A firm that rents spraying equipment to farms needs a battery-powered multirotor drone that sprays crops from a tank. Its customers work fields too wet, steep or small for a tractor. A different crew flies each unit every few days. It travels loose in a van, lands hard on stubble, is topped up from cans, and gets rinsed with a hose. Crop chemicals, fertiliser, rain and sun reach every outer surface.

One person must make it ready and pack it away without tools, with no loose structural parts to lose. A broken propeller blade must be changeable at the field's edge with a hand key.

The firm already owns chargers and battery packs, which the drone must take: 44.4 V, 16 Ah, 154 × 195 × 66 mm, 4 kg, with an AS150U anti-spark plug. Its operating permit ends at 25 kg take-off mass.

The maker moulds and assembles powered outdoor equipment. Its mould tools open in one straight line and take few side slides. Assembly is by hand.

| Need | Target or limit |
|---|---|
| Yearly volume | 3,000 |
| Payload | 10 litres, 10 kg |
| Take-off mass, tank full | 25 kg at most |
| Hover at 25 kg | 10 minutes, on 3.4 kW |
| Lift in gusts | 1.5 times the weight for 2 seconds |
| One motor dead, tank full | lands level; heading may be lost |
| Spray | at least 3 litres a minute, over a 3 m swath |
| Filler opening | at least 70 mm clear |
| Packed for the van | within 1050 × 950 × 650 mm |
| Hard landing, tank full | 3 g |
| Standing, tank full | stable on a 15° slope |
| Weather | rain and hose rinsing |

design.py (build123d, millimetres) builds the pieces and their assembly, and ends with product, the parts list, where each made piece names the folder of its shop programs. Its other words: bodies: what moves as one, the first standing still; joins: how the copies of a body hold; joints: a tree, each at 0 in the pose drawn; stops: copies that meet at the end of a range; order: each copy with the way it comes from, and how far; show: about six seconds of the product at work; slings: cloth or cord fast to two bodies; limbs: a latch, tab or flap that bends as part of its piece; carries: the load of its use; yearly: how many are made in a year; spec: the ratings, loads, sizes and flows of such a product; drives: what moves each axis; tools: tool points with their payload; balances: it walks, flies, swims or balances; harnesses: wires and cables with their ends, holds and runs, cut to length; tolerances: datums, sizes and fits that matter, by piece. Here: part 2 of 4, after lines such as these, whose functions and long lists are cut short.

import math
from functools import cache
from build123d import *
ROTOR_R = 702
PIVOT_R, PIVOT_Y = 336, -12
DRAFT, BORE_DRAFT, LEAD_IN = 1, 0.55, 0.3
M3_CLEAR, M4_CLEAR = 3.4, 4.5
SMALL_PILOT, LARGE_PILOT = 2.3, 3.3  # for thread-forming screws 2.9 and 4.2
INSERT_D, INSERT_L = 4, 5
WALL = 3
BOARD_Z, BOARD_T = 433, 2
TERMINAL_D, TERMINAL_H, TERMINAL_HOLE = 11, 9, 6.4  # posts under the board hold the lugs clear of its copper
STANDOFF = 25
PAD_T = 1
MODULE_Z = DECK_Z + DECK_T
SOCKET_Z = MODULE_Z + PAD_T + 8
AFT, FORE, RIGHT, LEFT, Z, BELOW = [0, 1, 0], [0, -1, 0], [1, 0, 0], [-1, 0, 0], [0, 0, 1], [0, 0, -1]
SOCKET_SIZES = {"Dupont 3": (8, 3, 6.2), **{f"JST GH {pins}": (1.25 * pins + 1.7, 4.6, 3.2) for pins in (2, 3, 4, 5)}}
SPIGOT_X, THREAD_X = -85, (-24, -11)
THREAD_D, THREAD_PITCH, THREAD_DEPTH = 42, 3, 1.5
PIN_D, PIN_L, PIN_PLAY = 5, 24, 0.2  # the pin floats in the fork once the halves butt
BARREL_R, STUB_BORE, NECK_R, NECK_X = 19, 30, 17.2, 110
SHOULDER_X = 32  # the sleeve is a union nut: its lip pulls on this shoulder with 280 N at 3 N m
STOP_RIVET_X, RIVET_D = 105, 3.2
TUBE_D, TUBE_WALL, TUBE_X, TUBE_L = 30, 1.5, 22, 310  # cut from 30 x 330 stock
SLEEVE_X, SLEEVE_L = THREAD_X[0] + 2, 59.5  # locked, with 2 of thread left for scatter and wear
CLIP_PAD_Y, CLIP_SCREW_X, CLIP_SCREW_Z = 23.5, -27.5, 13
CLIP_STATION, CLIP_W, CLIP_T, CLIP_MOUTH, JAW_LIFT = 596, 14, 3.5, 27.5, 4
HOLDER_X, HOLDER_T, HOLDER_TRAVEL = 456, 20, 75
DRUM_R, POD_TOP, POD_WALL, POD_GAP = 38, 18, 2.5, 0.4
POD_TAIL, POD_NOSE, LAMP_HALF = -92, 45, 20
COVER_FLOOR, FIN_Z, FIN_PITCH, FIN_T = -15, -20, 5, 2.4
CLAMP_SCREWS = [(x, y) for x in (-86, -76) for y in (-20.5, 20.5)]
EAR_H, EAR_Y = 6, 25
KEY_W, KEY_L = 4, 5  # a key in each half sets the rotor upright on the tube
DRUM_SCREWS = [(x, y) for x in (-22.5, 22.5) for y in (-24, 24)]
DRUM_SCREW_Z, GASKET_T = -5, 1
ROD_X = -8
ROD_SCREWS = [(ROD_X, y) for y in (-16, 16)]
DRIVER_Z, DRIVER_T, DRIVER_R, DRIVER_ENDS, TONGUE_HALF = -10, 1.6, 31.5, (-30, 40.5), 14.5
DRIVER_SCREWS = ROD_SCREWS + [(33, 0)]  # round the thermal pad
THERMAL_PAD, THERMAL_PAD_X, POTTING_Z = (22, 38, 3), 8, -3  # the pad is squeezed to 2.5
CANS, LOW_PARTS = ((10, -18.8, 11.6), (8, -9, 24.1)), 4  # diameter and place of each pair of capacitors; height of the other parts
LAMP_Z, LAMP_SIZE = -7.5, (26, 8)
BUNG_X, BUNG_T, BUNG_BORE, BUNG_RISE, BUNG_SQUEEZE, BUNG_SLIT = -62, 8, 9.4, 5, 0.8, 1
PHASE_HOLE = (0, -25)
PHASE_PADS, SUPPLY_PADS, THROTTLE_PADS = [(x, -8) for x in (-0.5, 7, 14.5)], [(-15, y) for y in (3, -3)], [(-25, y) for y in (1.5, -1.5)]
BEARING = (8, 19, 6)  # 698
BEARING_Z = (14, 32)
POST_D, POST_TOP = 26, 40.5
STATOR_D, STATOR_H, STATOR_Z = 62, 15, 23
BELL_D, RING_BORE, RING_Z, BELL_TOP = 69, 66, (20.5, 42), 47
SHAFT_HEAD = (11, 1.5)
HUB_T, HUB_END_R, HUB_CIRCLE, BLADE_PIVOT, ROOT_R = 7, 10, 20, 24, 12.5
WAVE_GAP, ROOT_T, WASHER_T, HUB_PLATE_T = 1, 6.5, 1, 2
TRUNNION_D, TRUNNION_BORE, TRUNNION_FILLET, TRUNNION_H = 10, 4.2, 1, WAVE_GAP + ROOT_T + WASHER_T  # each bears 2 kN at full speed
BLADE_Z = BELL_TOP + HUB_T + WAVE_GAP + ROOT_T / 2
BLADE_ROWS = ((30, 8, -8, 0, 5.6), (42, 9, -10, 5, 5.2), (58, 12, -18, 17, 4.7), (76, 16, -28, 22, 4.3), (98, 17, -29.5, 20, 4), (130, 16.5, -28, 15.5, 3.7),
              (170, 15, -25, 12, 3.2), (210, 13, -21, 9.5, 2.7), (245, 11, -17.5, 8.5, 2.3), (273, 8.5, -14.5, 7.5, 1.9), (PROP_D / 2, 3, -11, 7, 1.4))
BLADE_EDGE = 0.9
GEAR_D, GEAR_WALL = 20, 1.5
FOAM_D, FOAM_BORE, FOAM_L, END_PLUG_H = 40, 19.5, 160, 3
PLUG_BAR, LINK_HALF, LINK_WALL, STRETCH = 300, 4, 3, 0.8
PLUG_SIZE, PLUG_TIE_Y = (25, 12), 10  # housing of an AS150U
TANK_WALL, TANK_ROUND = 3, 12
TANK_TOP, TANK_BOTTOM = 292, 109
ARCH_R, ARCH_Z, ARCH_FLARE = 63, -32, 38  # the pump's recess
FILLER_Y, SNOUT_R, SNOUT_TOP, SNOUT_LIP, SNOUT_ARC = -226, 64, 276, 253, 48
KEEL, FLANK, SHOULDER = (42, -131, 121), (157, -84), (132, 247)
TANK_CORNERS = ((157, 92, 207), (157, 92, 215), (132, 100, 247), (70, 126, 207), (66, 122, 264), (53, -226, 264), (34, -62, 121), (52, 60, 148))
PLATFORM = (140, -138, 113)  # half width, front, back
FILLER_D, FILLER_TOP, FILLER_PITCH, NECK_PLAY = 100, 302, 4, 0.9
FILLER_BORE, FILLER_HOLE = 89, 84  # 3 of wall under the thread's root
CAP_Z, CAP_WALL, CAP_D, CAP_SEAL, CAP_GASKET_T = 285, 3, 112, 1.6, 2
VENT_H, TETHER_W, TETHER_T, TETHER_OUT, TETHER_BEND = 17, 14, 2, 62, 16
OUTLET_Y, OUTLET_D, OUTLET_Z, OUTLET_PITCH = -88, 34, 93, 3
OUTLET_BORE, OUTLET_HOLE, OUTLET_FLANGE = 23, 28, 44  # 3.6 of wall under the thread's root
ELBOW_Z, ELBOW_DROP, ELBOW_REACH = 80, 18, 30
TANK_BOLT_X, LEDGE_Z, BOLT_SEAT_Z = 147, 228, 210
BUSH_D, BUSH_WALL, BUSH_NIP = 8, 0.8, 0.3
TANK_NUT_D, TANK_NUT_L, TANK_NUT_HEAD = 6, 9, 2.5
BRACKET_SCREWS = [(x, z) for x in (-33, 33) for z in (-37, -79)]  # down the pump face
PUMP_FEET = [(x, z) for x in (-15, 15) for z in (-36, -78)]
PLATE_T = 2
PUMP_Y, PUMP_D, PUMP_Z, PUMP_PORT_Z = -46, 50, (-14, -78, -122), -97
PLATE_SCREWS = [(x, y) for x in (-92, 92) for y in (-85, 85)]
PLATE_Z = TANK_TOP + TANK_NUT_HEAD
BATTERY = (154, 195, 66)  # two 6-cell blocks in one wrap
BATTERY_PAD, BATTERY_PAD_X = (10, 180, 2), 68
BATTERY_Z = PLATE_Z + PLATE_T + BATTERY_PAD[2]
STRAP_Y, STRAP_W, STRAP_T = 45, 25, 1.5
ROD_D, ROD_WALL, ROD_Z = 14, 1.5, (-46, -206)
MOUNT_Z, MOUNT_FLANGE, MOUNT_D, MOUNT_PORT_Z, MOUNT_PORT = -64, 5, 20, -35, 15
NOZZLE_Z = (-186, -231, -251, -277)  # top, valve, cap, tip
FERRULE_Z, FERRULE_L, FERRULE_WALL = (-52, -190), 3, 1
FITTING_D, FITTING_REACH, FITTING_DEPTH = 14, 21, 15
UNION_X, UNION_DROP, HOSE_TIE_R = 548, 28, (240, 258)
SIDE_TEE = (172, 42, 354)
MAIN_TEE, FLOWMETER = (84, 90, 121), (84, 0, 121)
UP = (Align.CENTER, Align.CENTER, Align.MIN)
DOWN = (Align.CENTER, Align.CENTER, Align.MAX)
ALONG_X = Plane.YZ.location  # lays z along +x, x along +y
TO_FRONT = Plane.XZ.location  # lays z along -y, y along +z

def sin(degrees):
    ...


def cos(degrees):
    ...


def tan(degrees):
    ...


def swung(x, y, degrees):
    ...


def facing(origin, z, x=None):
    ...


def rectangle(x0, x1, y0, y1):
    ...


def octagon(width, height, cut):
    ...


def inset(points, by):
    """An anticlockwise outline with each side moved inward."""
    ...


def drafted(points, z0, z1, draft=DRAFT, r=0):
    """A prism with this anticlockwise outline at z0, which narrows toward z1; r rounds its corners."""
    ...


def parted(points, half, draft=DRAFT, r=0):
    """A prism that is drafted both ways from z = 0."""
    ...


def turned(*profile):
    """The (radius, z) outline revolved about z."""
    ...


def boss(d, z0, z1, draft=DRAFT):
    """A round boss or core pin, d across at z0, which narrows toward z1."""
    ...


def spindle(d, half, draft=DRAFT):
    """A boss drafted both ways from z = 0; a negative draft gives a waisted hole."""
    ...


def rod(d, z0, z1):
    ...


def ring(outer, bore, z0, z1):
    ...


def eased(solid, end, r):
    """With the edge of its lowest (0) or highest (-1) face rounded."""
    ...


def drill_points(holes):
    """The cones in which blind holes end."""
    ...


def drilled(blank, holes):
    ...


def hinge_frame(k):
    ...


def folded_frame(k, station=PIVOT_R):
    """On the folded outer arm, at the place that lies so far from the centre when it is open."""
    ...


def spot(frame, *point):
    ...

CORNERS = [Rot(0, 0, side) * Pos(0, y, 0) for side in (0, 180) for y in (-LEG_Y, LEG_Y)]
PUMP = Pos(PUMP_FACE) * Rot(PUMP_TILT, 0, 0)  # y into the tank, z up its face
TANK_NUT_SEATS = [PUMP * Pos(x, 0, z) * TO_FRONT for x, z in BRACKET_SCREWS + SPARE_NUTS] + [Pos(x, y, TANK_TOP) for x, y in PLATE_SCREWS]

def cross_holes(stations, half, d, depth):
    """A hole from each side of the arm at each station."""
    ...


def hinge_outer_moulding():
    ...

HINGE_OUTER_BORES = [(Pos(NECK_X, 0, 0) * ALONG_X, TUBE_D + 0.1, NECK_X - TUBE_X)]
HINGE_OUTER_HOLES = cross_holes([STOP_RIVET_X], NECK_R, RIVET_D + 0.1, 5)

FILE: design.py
HINGE_OUTER_PIVOT = (Pos(0, PIVOT_Y, PIN_L / 2), PIN_D + PIN_PLAY, PIN_L + 3)


def make_hinge_outer():
    return drilled(hinge_outer_moulding(), [*HINGE_OUTER_BORES, *HINGE_OUTER_HOLES, HINGE_OUTER_PIVOT]) - drill_points(HINGE_OUTER_BORES)


SLEEVE_THREAD, SLEEVE_LIP = THREAD_X[1] - THREAD_X[0], SHOULDER_X - SLEEVE_X


def sleeve_core():
    return turned((0, 0), (THREAD_D / 2 + 0.7, 0), (THREAD_D / 2 + 0.12, 0.6), (THREAD_D / 2, SLEEVE_THREAD), (BARREL_R + 0.45, SLEEVE_THREAD + 2),
                  (BARREL_R + 0.1, SLEEVE_LIP), (NECK_R + 0.25, SLEEVE_LIP), (NECK_R + 0.2, SLEEVE_L), (0, SLEEVE_L))


def make_lock_sleeve():  # its thread is drawn plain
    with BuildPart() as sleeve:
        add(turned((0, 0), (24.5, 0), (24.4, 5), (23.8, 6), (23.6, 13), (22.8, 17), (22.2, SLEEVE_L - 2), (20.5, SLEEVE_L), (0, SLEEVE_L)))
        add(sleeve_core(), mode=Mode.SUBTRACT)
    return sleeve.part


# The clip's origin is on the folded tube of the next arm: z along that tube, the mouth toward +x
CLIP = hinge_frame(0).inverse() * folded_frame(1, CLIP_STATION) * ALONG_X
CLIP_FOOT = CLIP.inverse() * facing((CLIP_SCREW_X, CLIP_PAD_Y, 0), (0, 1, 0), (-1, 0, 0))
CLIP_FOOT_T = 3.5
STEM_ROOT = (-TUBE_D / 2 - 0.6, 0, 0)
CLIP_HOLES = [(CLIP_FOOT * Pos(0, y, CLIP_FOOT_T), M3_CLEAR, CLIP_FOOT_T + 2) for y in (-CLIP_SCREW_Z, CLIP_SCREW_Z)]


def ridged_bar(half_x, half_y):
    """A bar's section whose ends fall away from x = 0."""
    fall = half_x * tan(4)
    return [(half_x, fall - half_y), (half_x, half_y - fall), (0, half_y), (-half_x, half_y - fall), (-half_x, fall - half_y), (0, -half_y)]


CLIP_SOLE = ridged_bar(3, 17.5)


@cache
def clip_moulding():
    """Both jaws hook round the tube; it takes about 47 N to pull it out."""
    r, half, throat = TUBE_D / 2, CLIP_W / 2, CLIP_MOUTH / 2
    jaw = [(21, throat + 14 * tan(30)), (7, throat), (0, throat)]
    lead_in = jaw + [(x, -y) for x, y in jaw[::-1]]
    with BuildPart() as clip:
        add(spindle(TUBE_D + 2 * CLIP_T, half))
        add(parted([(2, -r - CLIP_T + 0.4), (11, -r - 5), (11, r + 5), (2, r + CLIP_T - 0.4)], half))
        add([spindle(TUBE_D, half, -BORE_DRAFT), parted(lead_in, half, -BORE_DRAFT)], mode=Mode.SUBTRACT)
        with BuildSketch(Plane(STEM_ROOT, x_dir=(0, 0, -1), z_dir=(1, 0, 0))):
            Polygon(*ridged_bar(2.2, 7.5), align=None)
        with BuildSketch(Plane(CLIP_FOOT).offset(CLIP_FOOT_T)):
            Polygon(*ridged_bar(2.9, 9.5), align=None)
        loft()
        with BuildSketch(Plane(CLIP_FOOT)):
            Polygon(*CLIP_SOLE, align=None)
        extrude(amount=CLIP_FOOT_T)
    return clip.part


def make_arm_clip():
    return drilled(clip_moulding(), CLIP_HOLES)


def make_outer_tube():
    with BuildPart() as tube:
        add(ALONG_X * ring(TUBE_D, TUBE_D - 2 * TUBE_WALL, TUBE_X, TUBE_X + TUBE_L))
        with BuildSketch():  # slots for the pod's keys, square to the rivet holes
            with Locations((TUBE_X + TUBE_L, 0)):
                SlotCenterToCenter(2 * KEY_L, KEY_W)
        extrude(amount=TUBE_D, both=True, mode=Mode.SUBTRACT)
    return drilled(tube.part, cross_holes([STOP_RIVET_X], TUBE_D / 2, RIVET_D + 0.1, 4))


def make_blade_holder():
    with BuildPart() as holder:
        with BuildSketch() as outline:
            Polygon((-26, -22), (-11, -22), (-11, 0), (11, 0), (11, -22), (26, -22), (39, 46), (39, 60), (27, 69), (-27, 69), (-39, 60), (-39, 46), align=None)
            fillet(outline.vertices(), 6)
            Circle(TUBE_D / 2 - 0.4, mode=Mode.SUBTRACT)
            with Locations((0, BLADE_Z)):
                SlotOverall(66, 7, mode=Mode.SUBTRACT)
        extrude(amount=HOLDER_T)
    return holder.part


# ---------------------------------------------------------------- Motor pod
TUBE_END = PIVOT_R + TUBE_X + TUBE_L - ROTOR_R
CAST_DRAFT, CORE_DRAFT = 1.5, 3


def pod_neck(r, side):
    """Half the sleeve round the tube, above (1) or below (-1) the joint face."""
    return ALONG_X * rod(2 * r, POD_TAIL - 1, -20) & drafted(rectangle(POD_TAIL, 0, -30, 30), side * POD_GAP, side * 30, CAST_DRAFT)


def pod_ears(side):
    return drafted(rectangle(POD_TAIL + 1, POD_TAIL + 21, -EAR_Y, EAR_Y), side * POD_GAP, side * EAR_H, CAST_DRAFT + 0.5, r=4)


def pod_ribs(first, count, z0, z1):
    """Thin drafted slices across the pod, to be trimmed to the fins' outline."""
    return [drafted(rectangle(x - FIN_T / 2, x + FIN_T / 2, -45, 45), z0, z1, 1.2) for x in range(first, first + count * FIN_PITCH, FIN_PITCH)]


def tube_seat(side):
    """In the base (1), with a way on for the wires, or in the cover (-1), whose end wall dams the potting."""
    r = TUBE_D / 2
    with BuildPart() as seat:
        add(ALONG_X * rod(TUBE_D, POD_TAIL - 2, TUBE_END + 2))
        add(drafted(rectangle(POD_TAIL - 2, TUBE_END, -20, 20), side * (r + 0.1), -side * r, -CAST_DRAFT), mode=Mode.INTERSECT)
        add(drafted(inset(rectangle(TUBE_END - KEY_L, TUBE_END + 2, -KEY_W / 2, KEY_W / 2), 0.02), side * (r + 0.1), side * (r - 1.9), CAST_DRAFT),
            mode=Mode.SUBTRACT)
        if side > 0:
            add(ALONG_X * rod(TUBE_D - 4, TUBE_END, -24))
    return seat.part


@cache
def pod_base_room():
    with BuildPart() as room:
        add(boss(2 * (DRUM_R - 3), POD_GAP, POD_TOP - WALL, CORE_DRAFT))
        chamfer(room.edges().group_by(Axis.Z)[-1], 0.8)
        add(boss(POST_D, POD_TOP, BEARING_Z[0] - 2, CORE_DRAFT), mode=Mode.SUBTRACT)
        add(drafted(rectangle(POD_TAIL, TUBE_END + 3, -30, 30), POD_TOP, 0, CORE_DRAFT), mode=Mode.SUBTRACT)  # stop for the tube
        with Locations(*DRUM_SCREWS):
            add(boss(8.6, POD_TOP, 0, CORE_DRAFT), mode=Mode.SUBTRACT)
    return room.part


@cache
def pod_base_casting():
    stock = 0.5
    with BuildPart() as base:
        add(pod_neck(20, 1) & drafted(rectangle(POD_TAIL, 0, -30, 30), 0, 13, 0))
        add(boss(2 * DRUM_R + 2.4, POD_GAP, 11, CAST_DRAFT))
        add(Compound(pod_ribs(-65, 16, POD_GAP, 20)), mode=Mode.INTERSECT)
        add(turned((0, POD_GAP), (DRUM_R, POD_GAP), (DRUM_R - 0.5, 13), (DRUM_R - 1.2, 13.5), (DRUM_R - 1.4, POD_TOP - 1), (DRUM_R - 2.4, POD_TOP),
                   (15, POD_TOP), (14.7, STATOR_Z + stock),
                   (POST_D / 2 + stock + 0.4, STATOR_Z + stock), (POST_D / 2 + stock, POST_TOP), (0, POST_TOP)))
        add(pod_neck(TUBE_D / 2 + POD_WALL, 1))
        add(pod_neck(19.9, 1) & drafted(rectangle(-35, 0, -30, 30), 0, 12.9, 0))  # joins the last fin to the drum
        add(pod_ears(1))
        add(drafted(rectangle(20, POD_NOSE, -LAMP_HALF, LAMP_HALF), POD_GAP, 4, CAST_DRAFT, r=3))
        add(pod_base_room(), mode=Mode.SUBTRACT)
        add(tube_seat(1), mode=Mode.SUBTRACT)
        add(boss(BEARING[1] - 2 * stock, POST_TOP, BEARING_Z[0] - 3, 2), mode=Mode.SUBTRACT)
    return base.part


POD_BASE_HOLES = [(Pos(x, y, EAR_H), M3_CLEAR, EAR_H + 2) for x, y in CLAMP_SCREWS] + [(Pos(*PHASE_HOLE, POD_TOP), 12, 8)]
POD_BASE_TAPS = [(Pos(x, y, POD_GAP) * Rot(180, 0, 0), 3, 8) for x, y in DRUM_SCREWS]
GROOVE_D, GROOVE_W = 20, 1.1  # DIN 472 19 x 1
GROOVE_Z = BEARING_Z[1] + BEARING[2]


def make_pod_base():
    with BuildPart() as base:
        add(drilled(pod_base_casting(), POD_BASE_HOLES + POD_BASE_TAPS))
        add(ring(36, POST_D, STATOR_Z, POST_TOP), mode=Mode.SUBTRACT)  # stator seat
        add(rod(BEARING[1], BEARING_Z[0], POST_TOP), mode=Mode.SUBTRACT)  # seat of two 698 bearings
        add(rod(GROOVE_D, GROOVE_Z, GROOVE_Z + GROOVE_W), mode=Mode.SUBTRACT)
        chamfer(base.edges().group_by(Axis.Z)[-1], LEAD_IN)
    return base.part


@cache
def pod_cover_room():
    floor = COVER_FLOOR + POD_WALL
    with BuildPart() as room:
        add(boss(2 * (DRUM_R - 4.5), -POD_GAP, floor, CORE_DRAFT))
        add(drafted(rectangle(10, POD_NOSE - 3, -LAMP_HALF + 3.5, LAMP_HALF - 3.5), -POD_GAP, floor, CORE_DRAFT, r=1.5))
        add(drafted(rectangle(POD_TAIL, TUBE_END + 3.2, -30, 30), floor - 1, 0, CORE_DRAFT), mode=Mode.SUBTRACT)
        with Locations(*DRUM_SCREWS):
            add(boss(12.4, floor - 1, 0, CORE_DRAFT), mode=Mode.SUBTRACT)
        with Locations(*DRIVER_SCREWS):
            add(boss(7, floor - 1, DRIVER_Z, 5), mode=Mode.SUBTRACT)
    return room.part


def lamp_opening():
    return Pos(0, 0, LAMP_Z) * ALONG_X * drafted(inset(rectangle(-LAMP_SIZE[0] / 2, LAMP_SIZE[0] / 2, -LAMP_SIZE[1] / 2, LAMP_SIZE[1] / 2), -0.5), POD_NOSE + 1,
                                                 POD_NOSE - 4.5, 5, r=2.5)


@cache
def pod_cover_casting():
    with BuildPart() as cover:
        add(turned((0, -POD_GAP), (DRUM_R - 0.2, -POD_GAP), (DRUM_R - 0.7, FIN_Z + 5), (DRUM_R - 5, FIN_Z), (0, FIN_Z)))
        split(bisect_by=Plane.YZ.offset(FIN_PITCH - DRUM_R))
        add(pod_neck(-FIN_Z - 0.2, -1))
        add(Compound(pod_ribs(-85, 25, -POD_GAP, FIN_Z - 1)), mode=Mode.INTERSECT)  # cooling fins
        add(turned((0, -POD_GAP), (DRUM_R, -POD_GAP), (DRUM_R - 0.1, -3), (DRUM_R - 2, -4), (DRUM_R - 2.6, COVER_FLOOR + 1.5), (DRUM_R - 4, COVER_FLOOR),
                   (0, COVER_FLOOR)))
        add(pod_neck(TUBE_D / 2 + POD_WALL, -1))
        add(pod_ears(-1))
        add(drafted(rectangle(20, POD_NOSE, -LAMP_HALF, LAMP_HALF), -POD_GAP, COVER_FLOOR - 0.5, CAST_DRAFT, r=3))
        with Locations(*ROD_SCREWS):
            add(boss(9, COVER_FLOOR + 1, FIN_Z, CORE_DRAFT))
        with Locations(DRIVER_SCREWS[-1]):
            add(boss(8, COVER_FLOOR + 1, FIN_Z + 2, CORE_DRAFT))
        for x, y in DRUM_SCREWS:  # screw bays, open outward
            add(Pos(x, y) * Rot(0, 0, math.degrees(math.atan2(y, x))) * drafted(rectangle(-4, 15, -4, 4), FIN_Z - 1, DRUM_SCREW_Z, CORE_DRAFT, r=3.9),
                mode=Mode.SUBTRACT)
        add(pod_cover_room(), mode=Mode.SUBTRACT)
        add(tube_seat(-1), mode=Mode.SUBTRACT)
        add(lamp_opening(), mode=Mode.SUBTRACT)
    return cover.part


POD_COVER_HOLES = [(Pos(x, y, -POD_GAP), M3_CLEAR, 2 - DRUM_SCREW_Z) for x, y in DRUM_SCREWS]
POD_COVER_TAPS = [(Pos(x, y, -POD_GAP), 3, EAR_H + 3) for x, y in CLAMP_SCREWS] + [(Pos(x, y, DRIVER_Z), 3, DRIVER_Z - FIN_Z + 1.5) for x, y in ROD_SCREWS]
POD_COVER_TAPS += [(Pos(*DRIVER_SCREWS[-1], DRIVER_Z), 3, 4.5)]


def make_pod_cover():
    return drilled(pod_cover_casting(), POD_COVER_HOLES + POD_COVER_TAPS)


def make_pod_gasket():
    with BuildPart() as gasket:
        with BuildSketch():
            Circle(DRUM_R)
            Polygon(*rectangle(0, POD_NOSE - 0.5, 1 - LAMP_HALF, LAMP_HALF - 1), align=None)
            Polygon(*rectangle(TUBE_END - 12, 0, -TUBE_D / 2 - POD_WALL, TUBE_D / 2 + POD_WALL), align=None)  # tails beside the tube
            Circle(DRUM_R - 4.5, mode=Mode.SUBTRACT)
            with Locations(*DRUM_SCREWS):
                Circle(5)
                Circle(M3_CLEAR / 2, mode=Mode.SUBTRACT)
            Polygon(*rectangle(-50, 0, 0.2 - TUBE_D / 2, TUBE_D / 2 - 0.2), align=None, mode=Mode.SUBTRACT)
        extrude(amount=GASKET_T)
    return gasket.part


def make_wire_bung():  # shuts the tube, and seals on the lead's sleeve
    with BuildPart() as bung:
        Cylinder(TUBE_D / 2 - TUBE_WALL + BUNG_SQUEEZE, BUNG_T, align=UP)
        with Locations((0, BUNG_RISE)):
            Hole(BUNG_BORE / 2)
    return bung.part


LENS = Pos(POD_NOSE, 0, -POD_GAP) * Rot(0, CAST_DRAFT, 0) * Pos(0, 0, LAMP_Z + POD_GAP) * ALONG_X


def make_lamp_lens():
    pane = rectangle(-LAMP_SIZE[0] / 2, LAMP_SIZE[0] / 2, -LAMP_SIZE[1] / 2, LAMP_SIZE[1] / 2)
    with BuildPart() as lens:
        add(drafted(inset(pane, -2), 0, 1.5, 3, r=3))
        add(drafted(inset(pane, -0.25), 0, -1.5, 6, r=2.5))
    return lens.part


def make_driver_board():
    with BuildPart() as board:
        with BuildSketch():
            Circle(DRIVER_R)
            split(bisect_by=Plane.YZ.offset(DRIVER_ENDS[0]))
            Polygon(*rectangle(0, DRIVER_ENDS[1], -TONGUE_HALF, TONGUE_HALF), align=None)  # carries the lamp up to its lens
            with Locations(*DRUM_SCREWS):
                Circle(7, mode=Mode.SUBTRACT)
            with Locations(*DRIVER_SCREWS):
                Circle(1.6, mode=Mode.SUBTRACT)
            for pads, d in ((SUPPLY_PADS, 3), (PHASE_PADS, 2.5)):
                with Locations(*pads):
                    Circle(d / 2, mode=Mode.SUBTRACT)
        extrude(amount=DRIVER_T)
    return board.part


def make_thermal_pad():
    with BuildPart() as pad:
        Box(*THERMAL_PAD, align=UP)
    return pad.part


def make_driver_potting():  # poured over the tested board and its wires' ends; drawn hollow where it flows round the parts
    outline = Pos(0, 0, DRIVER_Z) * Face(make_driver_board().faces().sort_by(Axis.Z)[0].outer_wire())
    with BuildPart() as potting:
        add(pod_cover_room())
        split(bisect_by=Plane.XY.offset(POTTING_Z), keep=Keep.BOTTOM)
        add(Pos(THERMAL_PAD_X, 0, COVER_FLOOR + POD_WALL) * make_thermal_pad(), mode=Mode.SUBTRACT)
        extrude(outline, amount=DRIVER_T + LOW_PARTS, dir=Z, mode=Mode.SUBTRACT)
        for d, x, y in CANS:
            with Locations((x, y), (x, -y)):
                add(rod(d + 0.2, DRIVER_Z, POTTING_Z), mode=Mode.SUBTRACT)
    return potting.part


SPACER_D, SPACER_BORE, SPACER_L = BEARING[1] - 0.1, 16, BEARING_Z[1] - BEARING_Z[0] - BEARING[2]


def make_bearing_spacer():
    with BuildPart() as spacer:
        Cylinder(SPACER_D / 2, SPACER_L, align=UP)
        chamfer(spacer.edges().sort_by(Axis.Z)[-1], LEAD_IN)
        Hole(SPACER_BORE / 2)
    return spacer.part


SHAFT_D = BEARING[0] - 0.008  # g5: it slides through both bearings by hand
SHAFT_GROOVE = (7.6, 0.9)  # DIN 471 8 x 0.8
SHAFT_END = BEARING_Z[0] - 3


def make_motor_shaft():
    r, head, top = SHAFT_D / 2, SHAFT_HEAD[0] / 2, BELL_TOP + SHAFT_HEAD[1]
    with BuildPart() as shaft:
        add(turned((0, SHAFT_END), (r - 0.4, SHAFT_END), (r, SHAFT_END + 0.4), (r, BELL_TOP), (head, BELL_TOP), (head, top), (0, top)))
        add(ring(10, SHAFT_GROOVE[0], BEARING_Z[0] - SHAFT_GROOVE[1], BEARING_Z[0]), mode=Mode.SUBTRACT)
    return shaft.part


BELL_WEB_Z, BELL_PAD_Z, BELL_SPIGOT_Z = 44.5, 41.2, 39.5
BELL_BORE, BELL_SPIGOT = BEARING[0] - 0.04, RING_BORE + 0.08
BELL_RADII = (5.8, 13.5, 31.5)  # hub, pad, inside of the rim
BELL_VENTS = (23, 8, 6)  # radius, diameter, count
HUB_SCREWS = [swung(HUB_CIRCLE / 2, 0, 45 + 90 * k) for k in range(4)]


def make_motor_bell():
    r, spigot, (hub, pad, rim) = BELL_D / 2, BELL_SPIGOT / 2, BELL_RADII
    with BuildPart() as bell:
        add(turned((BELL_BORE / 2, BELL_SPIGOT_Z), (hub, BELL_SPIGOT_Z), (hub, BELL_PAD_Z), (pad, BELL_PAD_Z), (pad, BELL_WEB_Z), (rim, BELL_WEB_Z),
                   (rim, BELL_SPIGOT_Z), (spigot, BELL_SPIGOT_Z),
                   (spigot, RING_Z[1]), (r, RING_Z[1]), (r, BELL_TOP - 2), (r - 2, BELL_TOP), (BELL_BORE / 2, BELL_TOP)))
        with PolarLocations(BELL_VENTS[0], BELL_VENTS[2]):
            Hole(BELL_VENTS[1] / 2)
        with Locations(*HUB_SCREWS):
            Hole(1.5)
    return bell.part


def make_flux_ring():
    with BuildPart() as flux:
        add(ring(BELL_D, RING_BORE, *RING_Z))
    return flux.part


def make_magnet_set():
    with BuildPart() as magnets:
        add(ring(RING_BORE - 0.06, STATOR_D + 0.7, STATOR_Z, STATOR_Z + STATOR_H))
        with PolarLocations(STATOR_D / 2, 28):
            Box(2.8, 1.2, 100, mode=Mode.SUBTRACT)
    return magnets.part


def make_stator():
    with BuildPart() as stator:
        add(ring(STATOR_D, POST_D + 0.04, STATOR_Z, STATOR_Z + STATOR_H))
        with PolarLocations(STATOR_D / 2, 24):
            Box(3, 2, 100, mode=Mode.SUBTRACT)
        add(ring(58, 36, STATOR_Z - 2.5, STATOR_Z + STATOR_H + 2.5))  # winding heads
    return stator.part


# ---------------------------------------------------------------- Propeller
HUB_WAIST, HUB_BORE = 14, SHAFT_HEAD[0] + 0.15


def hub_outline():
    with BuildSketch() as outline:
        SlotCenterToCenter(2 * BLADE_PIVOT, 2 * HUB_END_R, rotation=90)
        Circle(HUB_WAIST)
        fillet(outline.vertices().filter_by_position(Axis.Y, -HUB_WAIST, HUB_WAIST).filter_by_position(Axis.X, -HUB_END_R - 0.1, HUB_END_R + 0.1), 8)
    return outline.sketch


def make_propeller_hub():
    with BuildPart() as hub:
        extrude(hub_outline(), amount=HUB_T)
        Hole(HUB_BORE / 2)  # pilot on the shaft's head
        with Locations(*HUB_SCREWS):
            Hole(M3_CLEAR / 2)
        with GridLocations(0, 2 * BLADE_PIVOT, 1, 2):
            Cylinder(TRUNNION_D / 2, HUB_T + TRUNNION_H, align=UP)
        fillet([edge for edge in hub.edges().filter_by(GeomType.CIRCLE).filter_by_position(Axis.Z, HUB_T, HUB_T) if edge.radius == TRUNNION_D / 2],
               TRUNNION_FILLET)
        with GridLocations(0, 2 * BLADE_PIVOT, 1, 2):  # each screw passes through its trunnion, and keeps the root in compression
            add([rod(4, 0, HUB_T), rod(TRUNNION_BORE, HUB_T, HUB_T + TRUNNION_H)], mode=Mode.SUBTRACT)
    return hub.part


def make_hub_plate():
    with BuildPart() as plate:
        with BuildSketch():
            SlotCenterToCenter(2 * BLADE_PIVOT, 2 * HUB_END_R, rotation=90)
            with GridLocations(0, BLADE_PIVOT, 1, 3):
                Circle(M4_CLEAR / 2, mode=Mode.SUBTRACT)
        extrude(amount=HUB_PLATE_T)
    return plate.part


AEROFOIL = ((0, 0), (0.2, 2), (1, 0))  # control points: share of chord, share of thickness and camber


def blade_side(radius, lead, trail, pitch, thick, side):
    """Control points of the back (1), camber line (0) or face (-1); the blade runs along +x and moves toward +y."""
    camber = 0.03 * (lead - trail) * (pitch > 5)
    return [Vector(radius - BLADE_PIVOT, y := lead + (trail - lead) * f, y * tan(pitch) + camber * t + side * (BLADE_EDGE + (thick - BLADE_EDGE) * t) / 2)
            for f, t in AEROFOIL]


def blade_section(*row):
    """A cambered aerofoil with a small land at each edge."""
    sides = [blade_side(*row, side) for side in (1, -1)]
    back, face = (Edge.make_bezier(*points) for points in sides)
    return Wire([back, Edge.make_line(sides[0][-1], sides[1][-1]), face, Edge.make_line(sides[1][0], sides[0][0])])


@cache
def make_blade_ccw():
    with BuildPart() as blade:
        add(Solid.make_loft([blade_section(*row) for row in BLADE_ROWS]))
        add(spindle(2 * ROOT_R, ROOT_T / 2))
        Hole(TRUNNION_D / 2 + 0.12)
    return blade.part


def make_blade_cw():
    with BuildPart() as blade:
        mirror(make_blade_ccw(), about=Plane.XZ)
    return blade.part


# ---------------------------------------------------------------- Tank and spray line
def tank_core():
    """The sharp body that the centres of the tank's roundings lie on."""
    r, top = SNOUT_R - TANK_ROUND, SNOUT_TOP - TANK_ROUND
    run, rise = FILLER_Y - r - KEEL[1], SNOUT_LIP - KEEL[2]
    x, y = r * sin(SNOUT_ARC), FILLER_Y - r * cos(SNOUT_ARC)
    shoulder_y = y + (SHOULDER[0] - x) * (FLANK[1] - y) / (FLANK[0] - x)
    flank = [(*FLANK, z) for _, _, z in TANK_CORNERS[:2]] + [(SHOULDER[0], shoulder_y, SHOULDER[1]), (x, y, top), (x, y, KEEL[2] + (y - KEEL[1]) * rise / run)]
    with BuildPart() as core:
        ConvexPolyhedron([(side * p[0], *p[1:]) for p in (*TANK_CORNERS, *flank, KEEL) for side in (-1, 1)])
        add(Pos(0, FILLER_Y) * rod(2 * r, KEEL[2], top) & drafted(rectangle(-SNOUT_R, SNOUT_R, FILLER_Y - SNOUT_R, y), 0, TANK_TOP, 0))
        split(bisect_by=Plane(KEEL, z_dir=(0, rise, -run)))
    return core.part


def pump_recess(wall):
    r = ARCH_R + wall * tan(45 - ARCH_FLARE / 2)
    with BuildPart() as recess:
        add(boss(2 * r, -wall, 80, -ARCH_FLARE))
        fillet(recess.edges().filter_by(GeomType.CIRCLE).sort_by(Axis.Z)[0], 14 + wall)
        split(bisect_by=Plane.XZ, keep=Keep.BOTTOM)
        extrude(recess.faces().sort_by(Axis.Y)[0], amount=120)
    return PUMP * TO_FRONT * Pos(0, ARCH_Z) * recess.part


def bolt_bay(wall):
    r, tunnel, seat, corner = 10.5 + wall, BUSH_D / 2 + 1 + wall, BOLT_SEAT_Z + wall, 0.6 + 0.6 * wall
    return turned((0, seat - 40), (r + 2.8, seat - 40), (r, seat - corner), (r - corner, seat), (tunnel, seat), (tunnel + 0.8, LEDGE_Z + 5), (0, LEDGE_Z + 5))


@cache
def tank_form(wall):
    """The tank's outside, or with a wall its inside."""
    half, front, back = PLATFORM
    platform = drafted(inset(rectangle(-half, half, front, back), wall / cos(18)), SHOULDER[1], TANK_TOP - wall, 18, r=36 - wall)
    with BuildPart() as form:
        add(tank_core())
        offset(amount=TANK_ROUND - wall, kind=Kind.ARC)
        add(pump_recess(wall), mode=Mode.SUBTRACT)
        fillet(form.edges(Select.NEW).sort_by(Axis((0, 0, 0), (9, 3, 1))), 8 - wall)
        add(eased(platform, -1, 9 - wall))
        for k, corner in enumerate(CORNERS):  # bays for clamp and bolt head, and the bolt's tunnel
            with Locations(corner * Pos(TANK_BOLT_X, 0)):
                add(eased(drafted(inset(rectangle(-18, 50, *((-22, 90) if k % 2 else (-90, 22))), -wall), TANK_TOP + 1, LEDGE_Z - wall, 5, r=12 + wall), 0,
                          2 + wall), mode=Mode.SUBTRACT)
                add(bolt_bay(wall), mode=Mode.SUBTRACT)
    return form.part


FILLER_SEAT, OUTLET_NECK_SEAT = Pos(0, FILLER_Y, SNOUT_TOP), Pos(0, OUTLET_Y, TANK_BOTTOM) * Rot(180, 0, 0)
TANK_HOLES = [(FILLER_SEAT, FILLER_HOLE, 8), (OUTLET_NECK_SEAT, OUTLET_HOLE, 8)]


def tank_moulding(wall):  # the inserts are set in blind pockets rather than moulded in
    """The wall grows over the pin of each pocket, and stays whole."""
    return tank_form(wall) - [seat * eased(rod(TANK_NUT_D + 2 * wall, -TANK_NUT_L - wall, 1), 0, 0.5 + wall) for seat in TANK_NUT_SEATS]


def make_tank():
    return drilled(tank_moulding(0) - tank_moulding(TANK_WALL), TANK_HOLES)


# Each neck: thread, bore, hole in the tank, flange, height
FILLER_NECK = (FILLER_D, FILLER_BORE, FILLER_HOLE, FILLER_D, FILLER_TOP - SNOUT_TOP)
OUTLET_NECK = (OUTLET_D, OUTLET_BORE, OUTLET_HOLE, OUTLET_FLANGE, TANK_BOTTOM - OUTLET_Z)


def neck_core(d, bore, hole, flange, height):
    """The bore, and the room over the sealing face."""
    return rod(d + 4, height, height + 2) + boss(bore, height, TANK_WALL, BORE_DRAFT) + boss(hole - 2 * TANK_WALL, TANK_WALL, -TANK_WALL)


def make_tank_neck(d, bore, hole, flange, height):  # spin-welded to the tank, whose own wall is too thin for a thread
    with BuildPart() as neck:
        add([rod(d, 0, height), turned((0, 0), (flange / 2, 0), (flange / 2, TANK_WALL - 1), (0, TANK_WALL - 1 + flange / 10)), boss(hole - 0.1, 0, -TANK_WALL)])
        add(neck_core(d, bore, hole, flange, height), mode=Mode.SUBTRACT)
    return neck.part


def make_filler_neck():
    return make_tank_neck(*FILLER_NECK)


def make_outlet_neck():
    return make_tank_neck(*OUTLET_NECK)


CAP_INSIDE = FILLER_TOP + CAP_SEAL - CAP_Z
CAP_H = CAP_INSIDE + CAP_WALL


def cap_core():
    return boss(FILLER_D + NECK_PLAY, CAP_INSIDE, 0, -BORE_DRAFT)


def make_filler_cap():
    r = FILLER_D / 2 + CAP_WALL
    with BuildPart() as cap:
        add(turned((0, 0), (r + 0.4, 0), (r, CAP_H - 1.5), (r - 1.5, CAP_H), (0, CAP_H)))
        add(ring(CAP_D, FILLER_D, 0, 2.5))
        with PolarLocations(r, 12):
            add(drafted(rectangle(-2, CAP_D / 2 - r - 0.2, -1.6, 1.6), 0, CAP_H - 2, r=1))  # grip ribs
        add(cap_core(), mode=Mode.SUBTRACT)
        Hole(4)
    return cap.part


def make_cap_gasket():
    with BuildPart() as gasket:
        Cylinder((FILLER_D + NECK_PLAY) / 2 + 0.04, CAP_GASKET_T, align=UP)
        Hole(FILLER_D / 2 - 5)
    return gasket.part


NECK_RING_H, TETHER_SCREW_X, TETHER_SCREW_Z, TETHER_FOOT = 8, 14, 4.6, (38, 9)
TETHER_SCREWS = [facing((x, -TETHER_OUT, TETHER_SCREW_Z), (0, -1, 0)) for x in (-TETHER_SCREW_X, TETHER_SCREW_X)]
NECK_RING_HOLES = [(seat, SMALL_PILOT, 9.5) for seat in TETHER_SCREWS]


def neck_ring_moulding():
    with BuildPart() as collar:
        add(boss(FILLER_D + 6, 0, NECK_RING_H))
        with GridLocations(2 * TETHER_SCREW_X, 0, 2, 1):
            add(drafted(rectangle(-3, 3, -TETHER_OUT - 0.04, 0), 0, NECK_RING_H, BORE_DRAFT))
        add(boss(FILLER_D - 2, NECK_RING_H, 0, -BORE_DRAFT), mode=Mode.SUBTRACT)  # stretched over the neck
    return collar.part


def make_neck_ring():
    return drilled(neck_ring_moulding(), NECK_RING_HOLES)


TETHER_Z = CAP_Z + CAP_H + VENT_H - SNOUT_TOP
TETHER_TAIL, TETHER_EYE = 9, 6.4

def make_cap_tether():
    with BuildPart() as tether:
        with BuildSketch(Plane.YZ):
            for grow, mode in ((TETHER_T, Mode.ADD), (0, Mode.SUBTRACT)):
                with BuildSketch(mode=mode) as side:
                    Polygon(*rectangle(-TETHER_OUT - grow, TETHER_TAIL, 0, TETHER_Z + grow), align=None)
                    fillet(side.vertices().group_by(Axis.X)[0].sort_by(Axis.Y)[-1], TETHER_BEND + grow)
        extrude(amount=TETHER_W / 2, both=True)
        add(rod(TETHER_EYE, 0, TETHER_Z + 5), mode=Mode.SUBTRACT)
        add(drafted(rectangle(-TETHER_FOOT[0] / 2, TETHER_FOOT[0] / 2, -TETHER_OUT - TETHER_T, -TETHER_OUT), 0, TETHER_FOOT[1], 0))
        add([seat * rod(3, -1, 5) for seat in TETHER_SCREWS], mode=Mode.SUBTRACT)
    return tether.part


OUTLET_SEAT = OUTLET_Z - CAP_SEAL - ELBOW_Z
OUTLET_CAP_H = TANK_BOTTOM - TANK_WALL - 1.5 - ELBOW_Z
G38, G18 = (16.66, 1.337), (9.73, 0.907)  # ISO 228 pipe threads
OUTLET_TAP = (Rot(180, 0, 0), G38[0], OUTLET_SEAT + 3)


def outlet_cap_moulding():
    r, bore, core = OUTLET_D / 2 + CAP_WALL, (OUTLET_D + NECK_PLAY) / 2, 7.2
    with BuildPart() as cap:
        add(turned((core, 0), (11.5, 0), (11.8, OUTLET_SEAT - CAP_WALL), (r - 1, OUTLET_SEAT - CAP_WALL), (r, OUTLET_SEAT - 2), (r + 0.3, OUTLET_CAP_H),
                   (bore + 0.15, OUTLET_CAP_H),
                   (bore, OUTLET_SEAT), (core + 0.2, OUTLET_SEAT)))
        with PolarLocations(r, 12):
            add(drafted(octagon(2.6, 2.6, 0.7), OUTLET_CAP_H, OUTLET_SEAT))  # grip ribs
        add(ring(2 * r + 3, 2 * r - 1, OUTLET_CAP_H - 2, OUTLET_CAP_H))
    return cap.part


def make_outlet_cap():
    return drilled(outlet_cap_moulding(), [OUTLET_TAP])


def make_pump_bracket():
    with BuildSketch() as window:
        Polygon((-4, 0), (4, 0), (0, 20), align=None)
        fillet(window.vertices(), 0.8)
    with BuildPart() as bracket:
        with BuildSketch() as outline:
            Polygon((-41, -86), (41, -86), (41, -7), (19, -7), (7, -27), (-7, -27), (-19, -7), (-41, -7), align=None)
            fillet(outline.vertices(), 6)
            with Locations(*BRACKET_SCREWS, *PUMP_FEET):
                Circle(M4_CLEAR / 2 + 0.25, mode=Mode.SUBTRACT)
            with Locations((0, -59)):
                with GridLocations(46, 28, 2, 2):
                    add(window.sketch, mode=Mode.SUBTRACT)
            with Locations((0, -57)):
                RectangleRounded(28, 26, 5, mode=Mode.SUBTRACT)
        extrude(amount=PLATE_T)
    return bracket.part


def make_battery_plate():
    with BuildPart() as plate:
        with BuildSketch():
            RectangleRounded(204, 206, 12)
            with Locations(*PLATE_SCREWS):
                Circle(M4_CLEAR / 2 + 0.25, mode=Mode.SUBTRACT)
            with GridLocations(BATTERY[0] + STRAP_T, 2 * STRAP_Y, 2, 2):
                SlotOverall(STRAP_W + 2, 4, rotation=90, mode=Mode.SUBTRACT)
            with GridLocations(70, 18, 2, 10):
                SlotOverall(56, 10, mode=Mode.SUBTRACT)
        extrude(amount=PLATE_T)
    return plate.part


def make_antislip_pad():
    with BuildPart() as pad:
        with BuildSketch():
            RectangleRounded(*BATTERY_PAD[:2], 3)
        extrude(amount=BATTERY_PAD[2])
    return pad.part


def mount_core():
    """Seat of the drop rod, and the passage up to the hose port."""
    return boss(ROD_D + 0.05, ROD_Z[0], MOUNT_Z - 1, -BORE_DRAFT) + boss(ROD_D - 2 * ROD_WALL, ROD_Z[0], FIN_Z - 3)


def port_core():
    return Pos(0, 0, MOUNT_PORT_Z) * ALONG_X * boss(8.4, -MOUNT_PORT - 1, -2) - mount_core()


def mount_moulding():
    screw_y = ROD_SCREWS[1][1]
    under = FIN_Z - MOUNT_FLANGE - screw_y * tan(BORE_DRAFT)
    with BuildPart() as mount:
        with BuildSketch(Plane.XY.offset(FIN_Z)):
            Polygon((8, 0), (4.5, screw_y + 5), (-4.5, screw_y + 5), (-8, 0), (-4.5, -screw_y - 5), (4.5, -screw_y - 5), align=None)
            Circle(13)
        extrude(amount=-2 * MOUNT_FLANGE)
        add(TO_FRONT * parted(rectangle(-30, 30, under, 0), 30, BORE_DRAFT), mode=Mode.INTERSECT)
        add(turned((0, under + 1), (MOUNT_D / 2, under + 1), (MOUNT_D / 2, MOUNT_Z + 0.5), (MOUNT_D / 2 - 0.5, MOUNT_Z), (0, MOUNT_Z)))
        add(Pos(0, 0, MOUNT_PORT_Z) * ALONG_X * boss(15, 0, -MOUNT_PORT))
        add([mount_core(), port_core()], mode=Mode.SUBTRACT)
    return mount.part


MOUNT_HOLES = [(Pos(0, y, FIN_Z), M3_CLEAR, MOUNT_FLANGE + 2) for _, y in ROD_SCREWS]
MOUNT_INLET = facing((-MOUNT_PORT, 0, MOUNT_PORT_Z), (-1, 0, 0))
MOUNT_TAP = (MOUNT_INLET, G18[0], MOUNT_PORT - 1)


def make_rod_mount():
    return drilled(mount_moulding(), [*MOUNT_HOLES, MOUNT_TAP])


def make_drop_rod():
    with BuildPart() as pipe:
        Cylinder(ROD_D / 2, ROD_Z[0] - ROD_Z[1], align=UP)
        Hole(ROD_D / 2 - ROD_WALL)
    return pipe.part


def make_rod_ferrule():
    with BuildPart() as ferrule:
        Cylinder(MOUNT_D / 2 + FERRULE_WALL, FERRULE_L, align=UP)
        Hole(MOUNT_D / 2)
    return ferrule.part


# ---------------------------------------------------------------- Standard parts
def screw(d, length, head, key):
    """A screw from its head's half outline; key is the hexagon socket, or 0 for a cross recess and a pointed tip."""
    top = head[-1][1]
    tip = [(d / 2, -length)] if key else [(0.25 * d, -length), (d / 2, 0.6 * d - length)]
    with BuildPart() as piece:
        add(turned((0, -length), *tip, (d / 2, 0), *head, (0, top)))
        with BuildSketch(Plane.XY.offset(top)):
            if key:
                RegularPolygon(key / 2, 6, major_radius=False)
            else:
                Rectangle(d, 0.2 * d)
                Rectangle(0.2 * d, d)
        extrude(amount=-0.55 * top, mode=Mode.SUBTRACT)
    return piece.part


def make_cap_screw(d, length):
    r, key = {3: (2.75, 2.5), 4: (3.5, 3), 6: (5, 5)}[d]
    return screw(d, length, [(r, 0), (r, d)], key)


def make_button_screw(d, length):
    r, key = {3: (2.85, 2), 4: (3.8, 2.5), 6: (5.25, 4)}[d]
    return screw(d, length, [(r, 0), (r, 0.16 * d), (0.5 * r, 0.55 * d)], key)


def make_tapping_screw(d, length):
    return screw(d, length, [(0.95 * d, 0), (0.95 * d, 0.48 * d), (0.62 * d, 0.83 * d)], 0)


def make_lock_nut(d, across, height):
    with BuildPart() as nut:
        with BuildSketch():
            RegularPolygon(across / 2, 6, major_radius=False)
        extrude(amount=height - 1.8)
        add(boss(across - 0.6, height - 1.8, height, 21))
        Hole(d / 2)
    return nut.part


def make_washer(outer, bore, thick):
    with BuildPart() as washer:
        Cylinder(outer / 2, thick, align=UP)
        Hole(bore / 2)
    return washer.part


def make_wave_washer():
    """One bow, crown up; it presses the blade's root with 22 N."""
    outer, thick, height = 2 * HUB_END_R, 0.3, WAVE_GAP + 0.2  # 2.1 high when free
    with BuildPart() as washer:
        with BuildSketch(Plane.XZ):
            with BuildLine():
                under, over = (ThreePointArc((-outer / 2 - 0.1, z), (0, z + height - thick), (outer / 2 + 0.1, z)) for z in (0, thick))
                Line(under @ 0, over @ 0)
                Line(under @ 1, over @ 1)
            make_face()
        extrude(amount=outer, both=True)
        add(ring(outer, TRUNNION_D + 0.5, -1, 2), mode=Mode.INTERSECT)
    return washer.part


def make_insert():
    with BuildPart() as insert:
        Cylinder(INSERT_D / 2, INSERT_L, align=DOWN)
        Hole(1.5)
    return insert.part


def make_standoff():
    with BuildPart() as standoff:
        with BuildSketch():
            RegularPolygon(2.75, 6, major_radius=False)
        extrude(amount=STANDOFF)
        Cylinder(1.5, 6, align=DOWN)
        add(rod(3, STANDOFF - 8, STANDOFF), mode=Mode.SUBTRACT)
    return standoff.part


def make_hinge_pin():
    with BuildPart() as pin:
        Cylinder(PIN_D / 2, PIN_L, align=UP)
        chamfer(pin.edges().filter_by(GeomType.CIRCLE), 0.4)
        with Locations((0, 0, PIN_L / 2)):
            with PolarLocations(PIN_D / 2 - 0.2, 3):
                Box(0.48, 0.6, PIN_L / 3)  # ridges of the three grooves
    return pin.part


def make_blind_rivet():
    r, grip = RIVET_D / 2, NECK_R - TUBE_D / 2 + TUBE_WALL + 0.1
    with BuildPart() as rivet:
        add(turned((0, 1.3), (3.35, 0.5), (3.35, 0), (r, 0), (r, -grip), (2.3, -grip - 0.3), (r, -grip - RIVET_D), (0, -grip - RIVET_D)))
    return rivet.part


HOSE_CLAMP_W = 7


def make_hose_clamp():
    with BuildPart() as clamp:
        with BuildSketch():
            Circle(6.3)
            with Locations((0, 6.5)):
                Rectangle(5, 4)  # the pinched ear
            Circle(5.7, mode=Mode.SUBTRACT)
        extrude(amount=HOSE_CLAMP_W)
    return clamp.part


def make_plug_tie():
    half, top = PLUG_SIZE[0] / 2 + 0.1, LINK_HALF + PLUG_SIZE[1] + 0.3
    loop = [(-2.3, -LINK_HALF), (2.3, -LINK_HALF), (half, LINK_HALF), (half, top), (-half, top), (-half, LINK_HALF)]
    with BuildPart() as tie:
        with BuildSketch(Plane.XZ):
            Polygon(*inset(loop, -1.3), align=None)
            Polygon(*loop, align=None, mode=Mode.SUBTRACT)
        extrude(amount=2.4, both=True)
        with Locations((0, 0, -LINK_HALF - 0.1)):
            Box(8, 7.9, 5.5, align=DOWN)
    return tie.part


def make_bore_circlip():
    with BuildPart() as clip:
        with BuildSketch():
            Circle(GROOVE_D / 2)
            with Locations((0, -0.4)):
                Circle(8.2, mode=Mode.SUBTRACT)
            with Locations((-4.2, -6.8), (4.2, -6.8)):
                Circle(1.9)
                Circle(1, mode=Mode.SUBTRACT)
            Rectangle(5, GROOVE_D, align=(Align.CENTER, Align.MAX), mode=Mode.SUBTRACT)
        extrude(amount=1)
    return clip.part


def make_shaft_circlip():
    with BuildPart() as clip:
        with BuildSketch():
            with Locations((0, 0.3)):
                Circle(5)
            with Locations((-2.1, -5), (2.1, -5)):
                RectangleRounded(2.4, 3.4, 0.5)
                Circle(0.6, mode=Mode.SUBTRACT)
            Circle(SHAFT_GROOVE[0] / 2, mode=Mode.SUBTRACT)
            Rectangle(1.8, 10, align=(Align.CENTER, Align.MAX), mode=Mode.SUBTRACT)
        extrude(amount=0.8)
    return clip.part


def make_grommet(bore):
    with BuildPart() as grommet:
        add(turned((bore / 2, -5), (5.8, -5), (6.8, -3.4), (6.8, -3), (6, -3), (6, 0), (8, 0), (8, 1), (7.3, 2), (bore / 2, 2)))
    return grommet.part


def make_end_plug():
    with BuildPart() as plug:
        Cylinder(GEAR_D / 2, END_PLUG_H, align=UP)
        chamfer(plug.edges().sort_by(Axis.Z)[-1], 1)
        add(ring(14, 11.6, -11, 0))
        with Locations(*[(0, 0, -z) for z in (4, 7, 10)]):
            add(ring(GEAR_D - 2 * GEAR_WALL + 0.5, 13, 0, 0.8))  # fins that bend in the tube
    return plug.part


def make_tank_nut():  # without its knurl
    with BuildPart() as nut:
        add([eased(rod(TANK_NUT_D, -TANK_NUT_L, 0), 0, 0.5), rod(9, 0, TANK_NUT_HEAD)])
        add(rod(4, 1 - TANK_NUT_L, TANK_NUT_HEAD), mode=Mode.SUBTRACT)
    return nut.part


def make_terminal_nut():
    with BuildPart() as nut:
        add([rod(TERMINAL_D, 0, TERMINAL_H), rod(TERMINAL_HOLE - 0.1, -BOARD_T, 0)])
        add(rod(6, 1, TERMINAL_H), mode=Mode.SUBTRACT)
    return nut.part


# ---------------------------------------------------------------- Bought units
def push_in_port(d, reach, depth):
    """One mouth of a push-in fitting along z, for a hose of diameter d, and its passage."""
    r = d / 2 + 3 + (d > 8)
    return (turned((0, 0), (r, 0), (r, reach - 2.5), (r - 2, reach - 2.5), (r - 2, reach - 1.4), (r, reach - 1.4), (r, reach), (0, reach)),
            rod(d, reach - depth, reach) + rod(0.75 * d, 0, reach))


def fitting(*ports):
    """Each port is a direction, a hose diameter and a reach."""
    mouths = [[facing((0, 0, 0), z) * solid for solid in push_in_port(d, reach, FITTING_DEPTH)] for z, d, reach in ports]
    with BuildPart() as piece:
        add([mouth for mouth, _ in mouths])
        add([passage for _, passage in mouths], mode=Mode.SUBTRACT)
    return piece.part


def make_hose_union():
    return fitting(((0, 0, 1), 8, FITTING_REACH), ((0, 0, -1), 8, FITTING_REACH))


def make_hose_tee(branch, reach):
    mouth, passage = (Rot(-90, 0, 0) * solid for solid in push_in_port(branch, reach, FITTING_DEPTH))
    with BuildPart() as tee:
        add(make_hose_union())
        add(mouth - Rot(-90, 0, 0) * ring(30, 12, 0, 7.5))
        add([passage - Rot(-90, 0, 0) * ring(30, 5.6, 0, 6), rod(6, -10, 10)], mode=Mode.SUBTRACT)
    return tee.part


def make_rod_inlet():
    mouth, passage = push_in_port(8, FITTING_REACH, FITTING_DEPTH)
    with BuildPart() as inlet:
        add(mouth)
        with BuildSketch():
            RegularPolygon(7.1, 6, major_radius=False)
        extrude(amount=5)
        Cylinder(G18[0] / 2, 6, align=DOWN)
        add([passage, rod(6, -6, 0)], mode=Mode.SUBTRACT)
    return inlet.part


def make_outlet_elbow():
    mouth, passage = (facing((0, 0, -ELBOW_DROP), (-1, 0, 0)) * solid for solid in push_in_port(12, ELBOW_REACH, FITTING_DEPTH))
    with BuildPart() as elbow:
        with BuildSketch():
            RegularPolygon(10, 6, major_radius=False)
        extrude(amount=-6)
        Cylinder(G38[0] / 2, 8, align=UP)
        add(turned((0, -6), (10.5, -6), (10.5, -ELBOW_DROP - 7), (7, -ELBOW_DROP - 10.5), (0, -ELBOW_DROP - 10.5)))
        add(mouth)
        add([passage, rod(10, 8, -ELBOW_DROP - 5)], mode=Mode.SUBTRACT)
    return elbow.part


def make_strainer():
    rim = (OUTLET_D + NECK_PLAY) / 2 + 0.03
    with BuildPart() as strainer:
        add(turned((9, 0), (rim, 0), (rim, 2), (10, 2), (9, 24), (0, 24), (0, 23), (8, 23)))
        with Locations((0, 0, 12)):
            with PolarLocations(9, 8):
                Box(6, 3, 18, mode=Mode.SUBTRACT)  # mesh windows
    return strainer.part


def make_cap_vent():  # without the barb under the cap
    with BuildPart() as vent:
        add(turned((1, -CAP_WALL - 3), (4, -CAP_WALL - 3), (4, 0), (13, 0), (12, 5), (7, 8), (6, VENT_H), (3, VENT_H), (3, VENT_H + TETHER_T + 0.3),
                   (4, VENT_H + TETHER_T + 0.3), (3, VENT_H + 5), (1, VENT_H + 5)))
    return vent.part


def make_nozzle_body():
    top, valve, _, tip = NOZZLE_Z
    r = MOUNT_D / 2
    with BuildPart() as body:
        add(turned((0, top), (r, top), (r, top - 6), (r - 0.7, top - 7), (r - 0.7, valve + 17), (11.5, valve + 16), (11.5, valve + 11), (9, valve + 10),
                   (9, tip + 8), (0, tip + 8)))
        with Locations(Pos(0, 0, valve) * ALONG_X):  # anti-drip valve and its nut
            add(turned((0, -12), (7, -12), (10, -9), (10, 12), (13.5, 12), (13.5, 25), (8, 27), (7.5, 40), (0, 41)))
            with PolarLocations(13.3, 10):
                add(rod(2.6, 12, 24))
        add([rod(ROD_D, ROD_Z[1], top), rod(6, tip, top)], mode=Mode.SUBTRACT)
    return body.part


def make_nozzle_cap():
    cap, tip = NOZZLE_Z[2:]
    with BuildPart() as piece:
        add(turned((0, cap), (12, cap), (13, cap - 3), (13, tip + 9), (9, tip + 3), (0, tip + 3)))
        with PolarLocations(0, 2, angular_range=180, start_angle=45):
            add(TO_FRONT * drafted([(-17.5, tip + 8), (17.5, tip + 8), (17.5, cap - 9), (11, cap - 2), (-11, cap - 2), (-17.5, cap - 9)], -1.5, 1.5, 0))  # wings
        add([rod(18, tip + 8, cap), rod(14, tip + 6, tip + 8), rod(10, tip, cap)], mode=Mode.SUBTRACT)
    return piece.part


def make_nozzle_tip():
    tip = NOZZLE_Z[3]
    with BuildPart() as piece:
        add(turned((0.6, tip), (4, tip), (5, tip + 1), (5, tip + 6), (7, tip + 6), (7, tip + 8), (2.5, tip + 8), (0.6, tip + 2)))
        with Locations((0, 0, tip)):
            Box(1, 12, 2.4, mode=Mode.SUBTRACT)
    return piece.part


PUMP_BACK = -PUMP_Y - TANK_NUT_HEAD - PLATE_T
BARB, BARB_D = (24, 40), 9.4


def make_pump_housing():
    top, flange, bottom = PUMP_Z
    r = PUMP_D / 2
    with BuildPart() as pump:
        add(turned((0, flange), (r - 1, flange), (r - 1, top - 8), (r, top - 8), (r, top - 1.5), (r - 1.5, top), (0, top)))
        with PolarLocations(r - 1.5, 4, start_angle=45):
            add([rod(7, flange, top - 2), rod(10, top - 12, top - 2), eased(rod(5.5, top - 2, top + 1), -1, 0.8)])  # tie bolts, their ears and heads
        with Locations(*[(0, 0, top - z) for z in (4, 7, 10)]):
            add(ring(PUMP_D + 1, PUMP_D - 4, 0, 1.2) & drafted(rectangle(-13, 13, -PUMP_D, 0), 0, 2, 0), mode=Mode.SUBTRACT)  # cooling grooves of the end cap
        add(drafted(rectangle(-r, r, -r, r), flange, flange - 5, 0, r=8))
        add(drafted(rectangle(-22, 22, -23, 23), flange - 5, bottom, 4, r=7))
        for x, z in PUMP_FEET:
            add(Pos(x, PUMP_BACK, z) * TO_FRONT * boss(10, 0, PUMP_BACK - 12, -3))
            add(Pos(x, PUMP_BACK, z) * TO_FRONT * rod(4, 0, 12), mode=Mode.SUBTRACT)
        with GridLocations(2 * PUMP_FEET[-1][0], 0, 2, 1):
            add(drafted(rectangle(-1.5, 1.5, 12, PUMP_BACK - 1), PUMP_FEET[0][1] - 4, PUMP_FEET[1][1] + 4, 0))
        with Locations(*[Pos(x, -19, z) * TO_FRONT for x in (-13, 13) for z in (flange - 13, bottom + 8)]):
            Cylinder(2.7, 5, align=UP)  # head screws
        with Locations(Pos(0, 0, PUMP_PORT_Z) * ALONG_X):
            Cylinder(8, 2 * BARB[0])
            Cylinder(BARB_D / 2, 2 * BARB[1])
            Hole(3.25)
        add([rod(40, top - 14, flange + 10), rod(6.06, top - 8, flange - 8), rod(22, flange + 4, flange - 5)], mode=Mode.SUBTRACT)
        add(Pos(0, 0, flange - 2.5) * TO_FRONT * rod(2, 0, -r), mode=Mode.SUBTRACT)  # weep hole
    return pump.part


def make_pump_rotor():
    top, flange, _ = PUMP_Z
    with BuildPart() as rotor:
        add(rod(6, top - 8.1, flange - 7.9))
        add(rod(38, top - 16, flange + 22))
        add(Pos(1.2, 0) * rod(16, flange + 2, flange - 3))  # eccentric
    return rotor.part


FLOW_BARB = (18, 32)


def make_flowmeter():
    with BuildPart() as meter:
        Cylinder(17, 22)
        chamfer(meter.edges().filter_by(GeomType.CIRCLE), 1.5)
        with Locations(TO_FRONT):
            Cylinder(7, 2 * FLOW_BARB[0])
            Cylinder(BARB_D / 2, 2 * FLOW_BARB[1])
            Hole(3.25)
    return meter.part


def hose(d, *corners, bend=40):
    """A hose from the floor of one fitting to the other's, bent round the corners."""
    with BuildPart() as piece:
        with BuildLine():
            FilletPolyline(*corners, radius=bend)
        with BuildSketch(Plane(corners[0], z_dir=Vector(corners[1]) - Vector(corners[0]))):
            Circle(d / 2)
            Circle(0.375 * d, mode=Mode.SUBTRACT)
        sweep()
    return piece.part


PORT = spot(PUMP, 0, PUMP_Y, PUMP_PORT_Z)[1:]
MAIN_REACH = 26
SUCTION_LOOP = 86


def make_suction_hose():
    outlet = (OUTLET_Y, ELBOW_Z - ELBOW_DROP)
    return hose(12, (FITTING_DEPTH - ELBOW_REACH, *outlet), (-SUCTION_LOOP, *outlet), (-SUCTION_LOOP, *PORT), (-BARB[0], *PORT), bend=45)


def make_delivery_hose():
    x, y, z = FLOWMETER
    return hose(12, (BARB[0], *PORT), (x, *PORT), (x, y - 42, z), (x, y - FLOW_BARB[0], z))


def make_meter_hose():
    return make_washer(12, 9, MAIN_TEE[1] - MAIN_REACH + FITTING_DEPTH - FLOWMETER[1] - FLOW_BARB[0])


def make_riser_hose(side):
    (x, y, z), (top_x, top_y, top_z) = MAIN_TEE, SIDE_TEE
    floor = FITTING_REACH - FITTING_DEPTH
    return hose(8, (x + side * floor, y, z), *([(125, y, z)] if side > 0 else [(50, y, z), (-45, y, z + 17), (-108, 52, 153)]), (side * 180, 10, 192),
                (side * 180, 10, 245), (side * top_x, top_y, 300), (side * top_x, top_y, top_z - floor))


def make_nozzle_hose():
    floor = FITTING_REACH - FITTING_DEPTH
    start, end = UNION_X - ROTOR_R + floor, ROD_X - MOUNT_PORT - floor
    return hose(8, (start, 0, -UNION_DROP), (start + 35, 0, -UNION_DROP), (end - 35, 0, MOUNT_PORT_Z), (end, 0, MOUNT_PORT_Z), bend=200)


def make_battery():
    with BuildPart() as battery:
        Box(*BATTERY, align=UP)
        fillet(battery.edges(), 5)
    return battery.part


def make_battery_strap():
    width, height = BATTERY[0], BATTERY_Z + BATTERY[2] - PLATE_Z
    with BuildPart() as strap:
        with BuildSketch(Plane.XZ):
            with Locations((0, height / 2)):
                RectangleRounded(width + 2 * STRAP_T, height + 2 * STRAP_T, 1 + STRAP_T)
                RectangleRounded(width, height, 1, mode=Mode.SUBTRACT)
        extrude(amount=STRAP_W / 2, both=True)
    return strap.part


def socket_mouth(size, plug, out, along):
    """On a unit's side: z out of the socket, x along its pins."""
    x, y = (side * width / 2 if side else along for side, width in zip(out, size[:2]))
    return facing((x, y, SOCKET_Z - MODULE_Z), out, Z if "Dupont" in plug else AFT if out[0] else RIGHT)


def make_module(size, *ports):
    """A cased unit on its adhesive pad."""
    with BuildPart() as module:
        with Locations((0, 0, PAD_T)):
            Box(*size, align=UP)
        chamfer(module.edges().filter_by(Axis.Z) + module.edges().group_by(Axis.Z)[-1], 1.2)
        Box(size[0] - 6, size[1] - 6, PAD_T, align=UP)
        for port in ports:
            with Locations(socket_mouth(size, *port)):
                Box(*SOCKET_SIZES[port[0]], align=DOWN, mode=Mode.SUBTRACT)
    return module.part


STATUS_LAMP = (24, 18, 8)
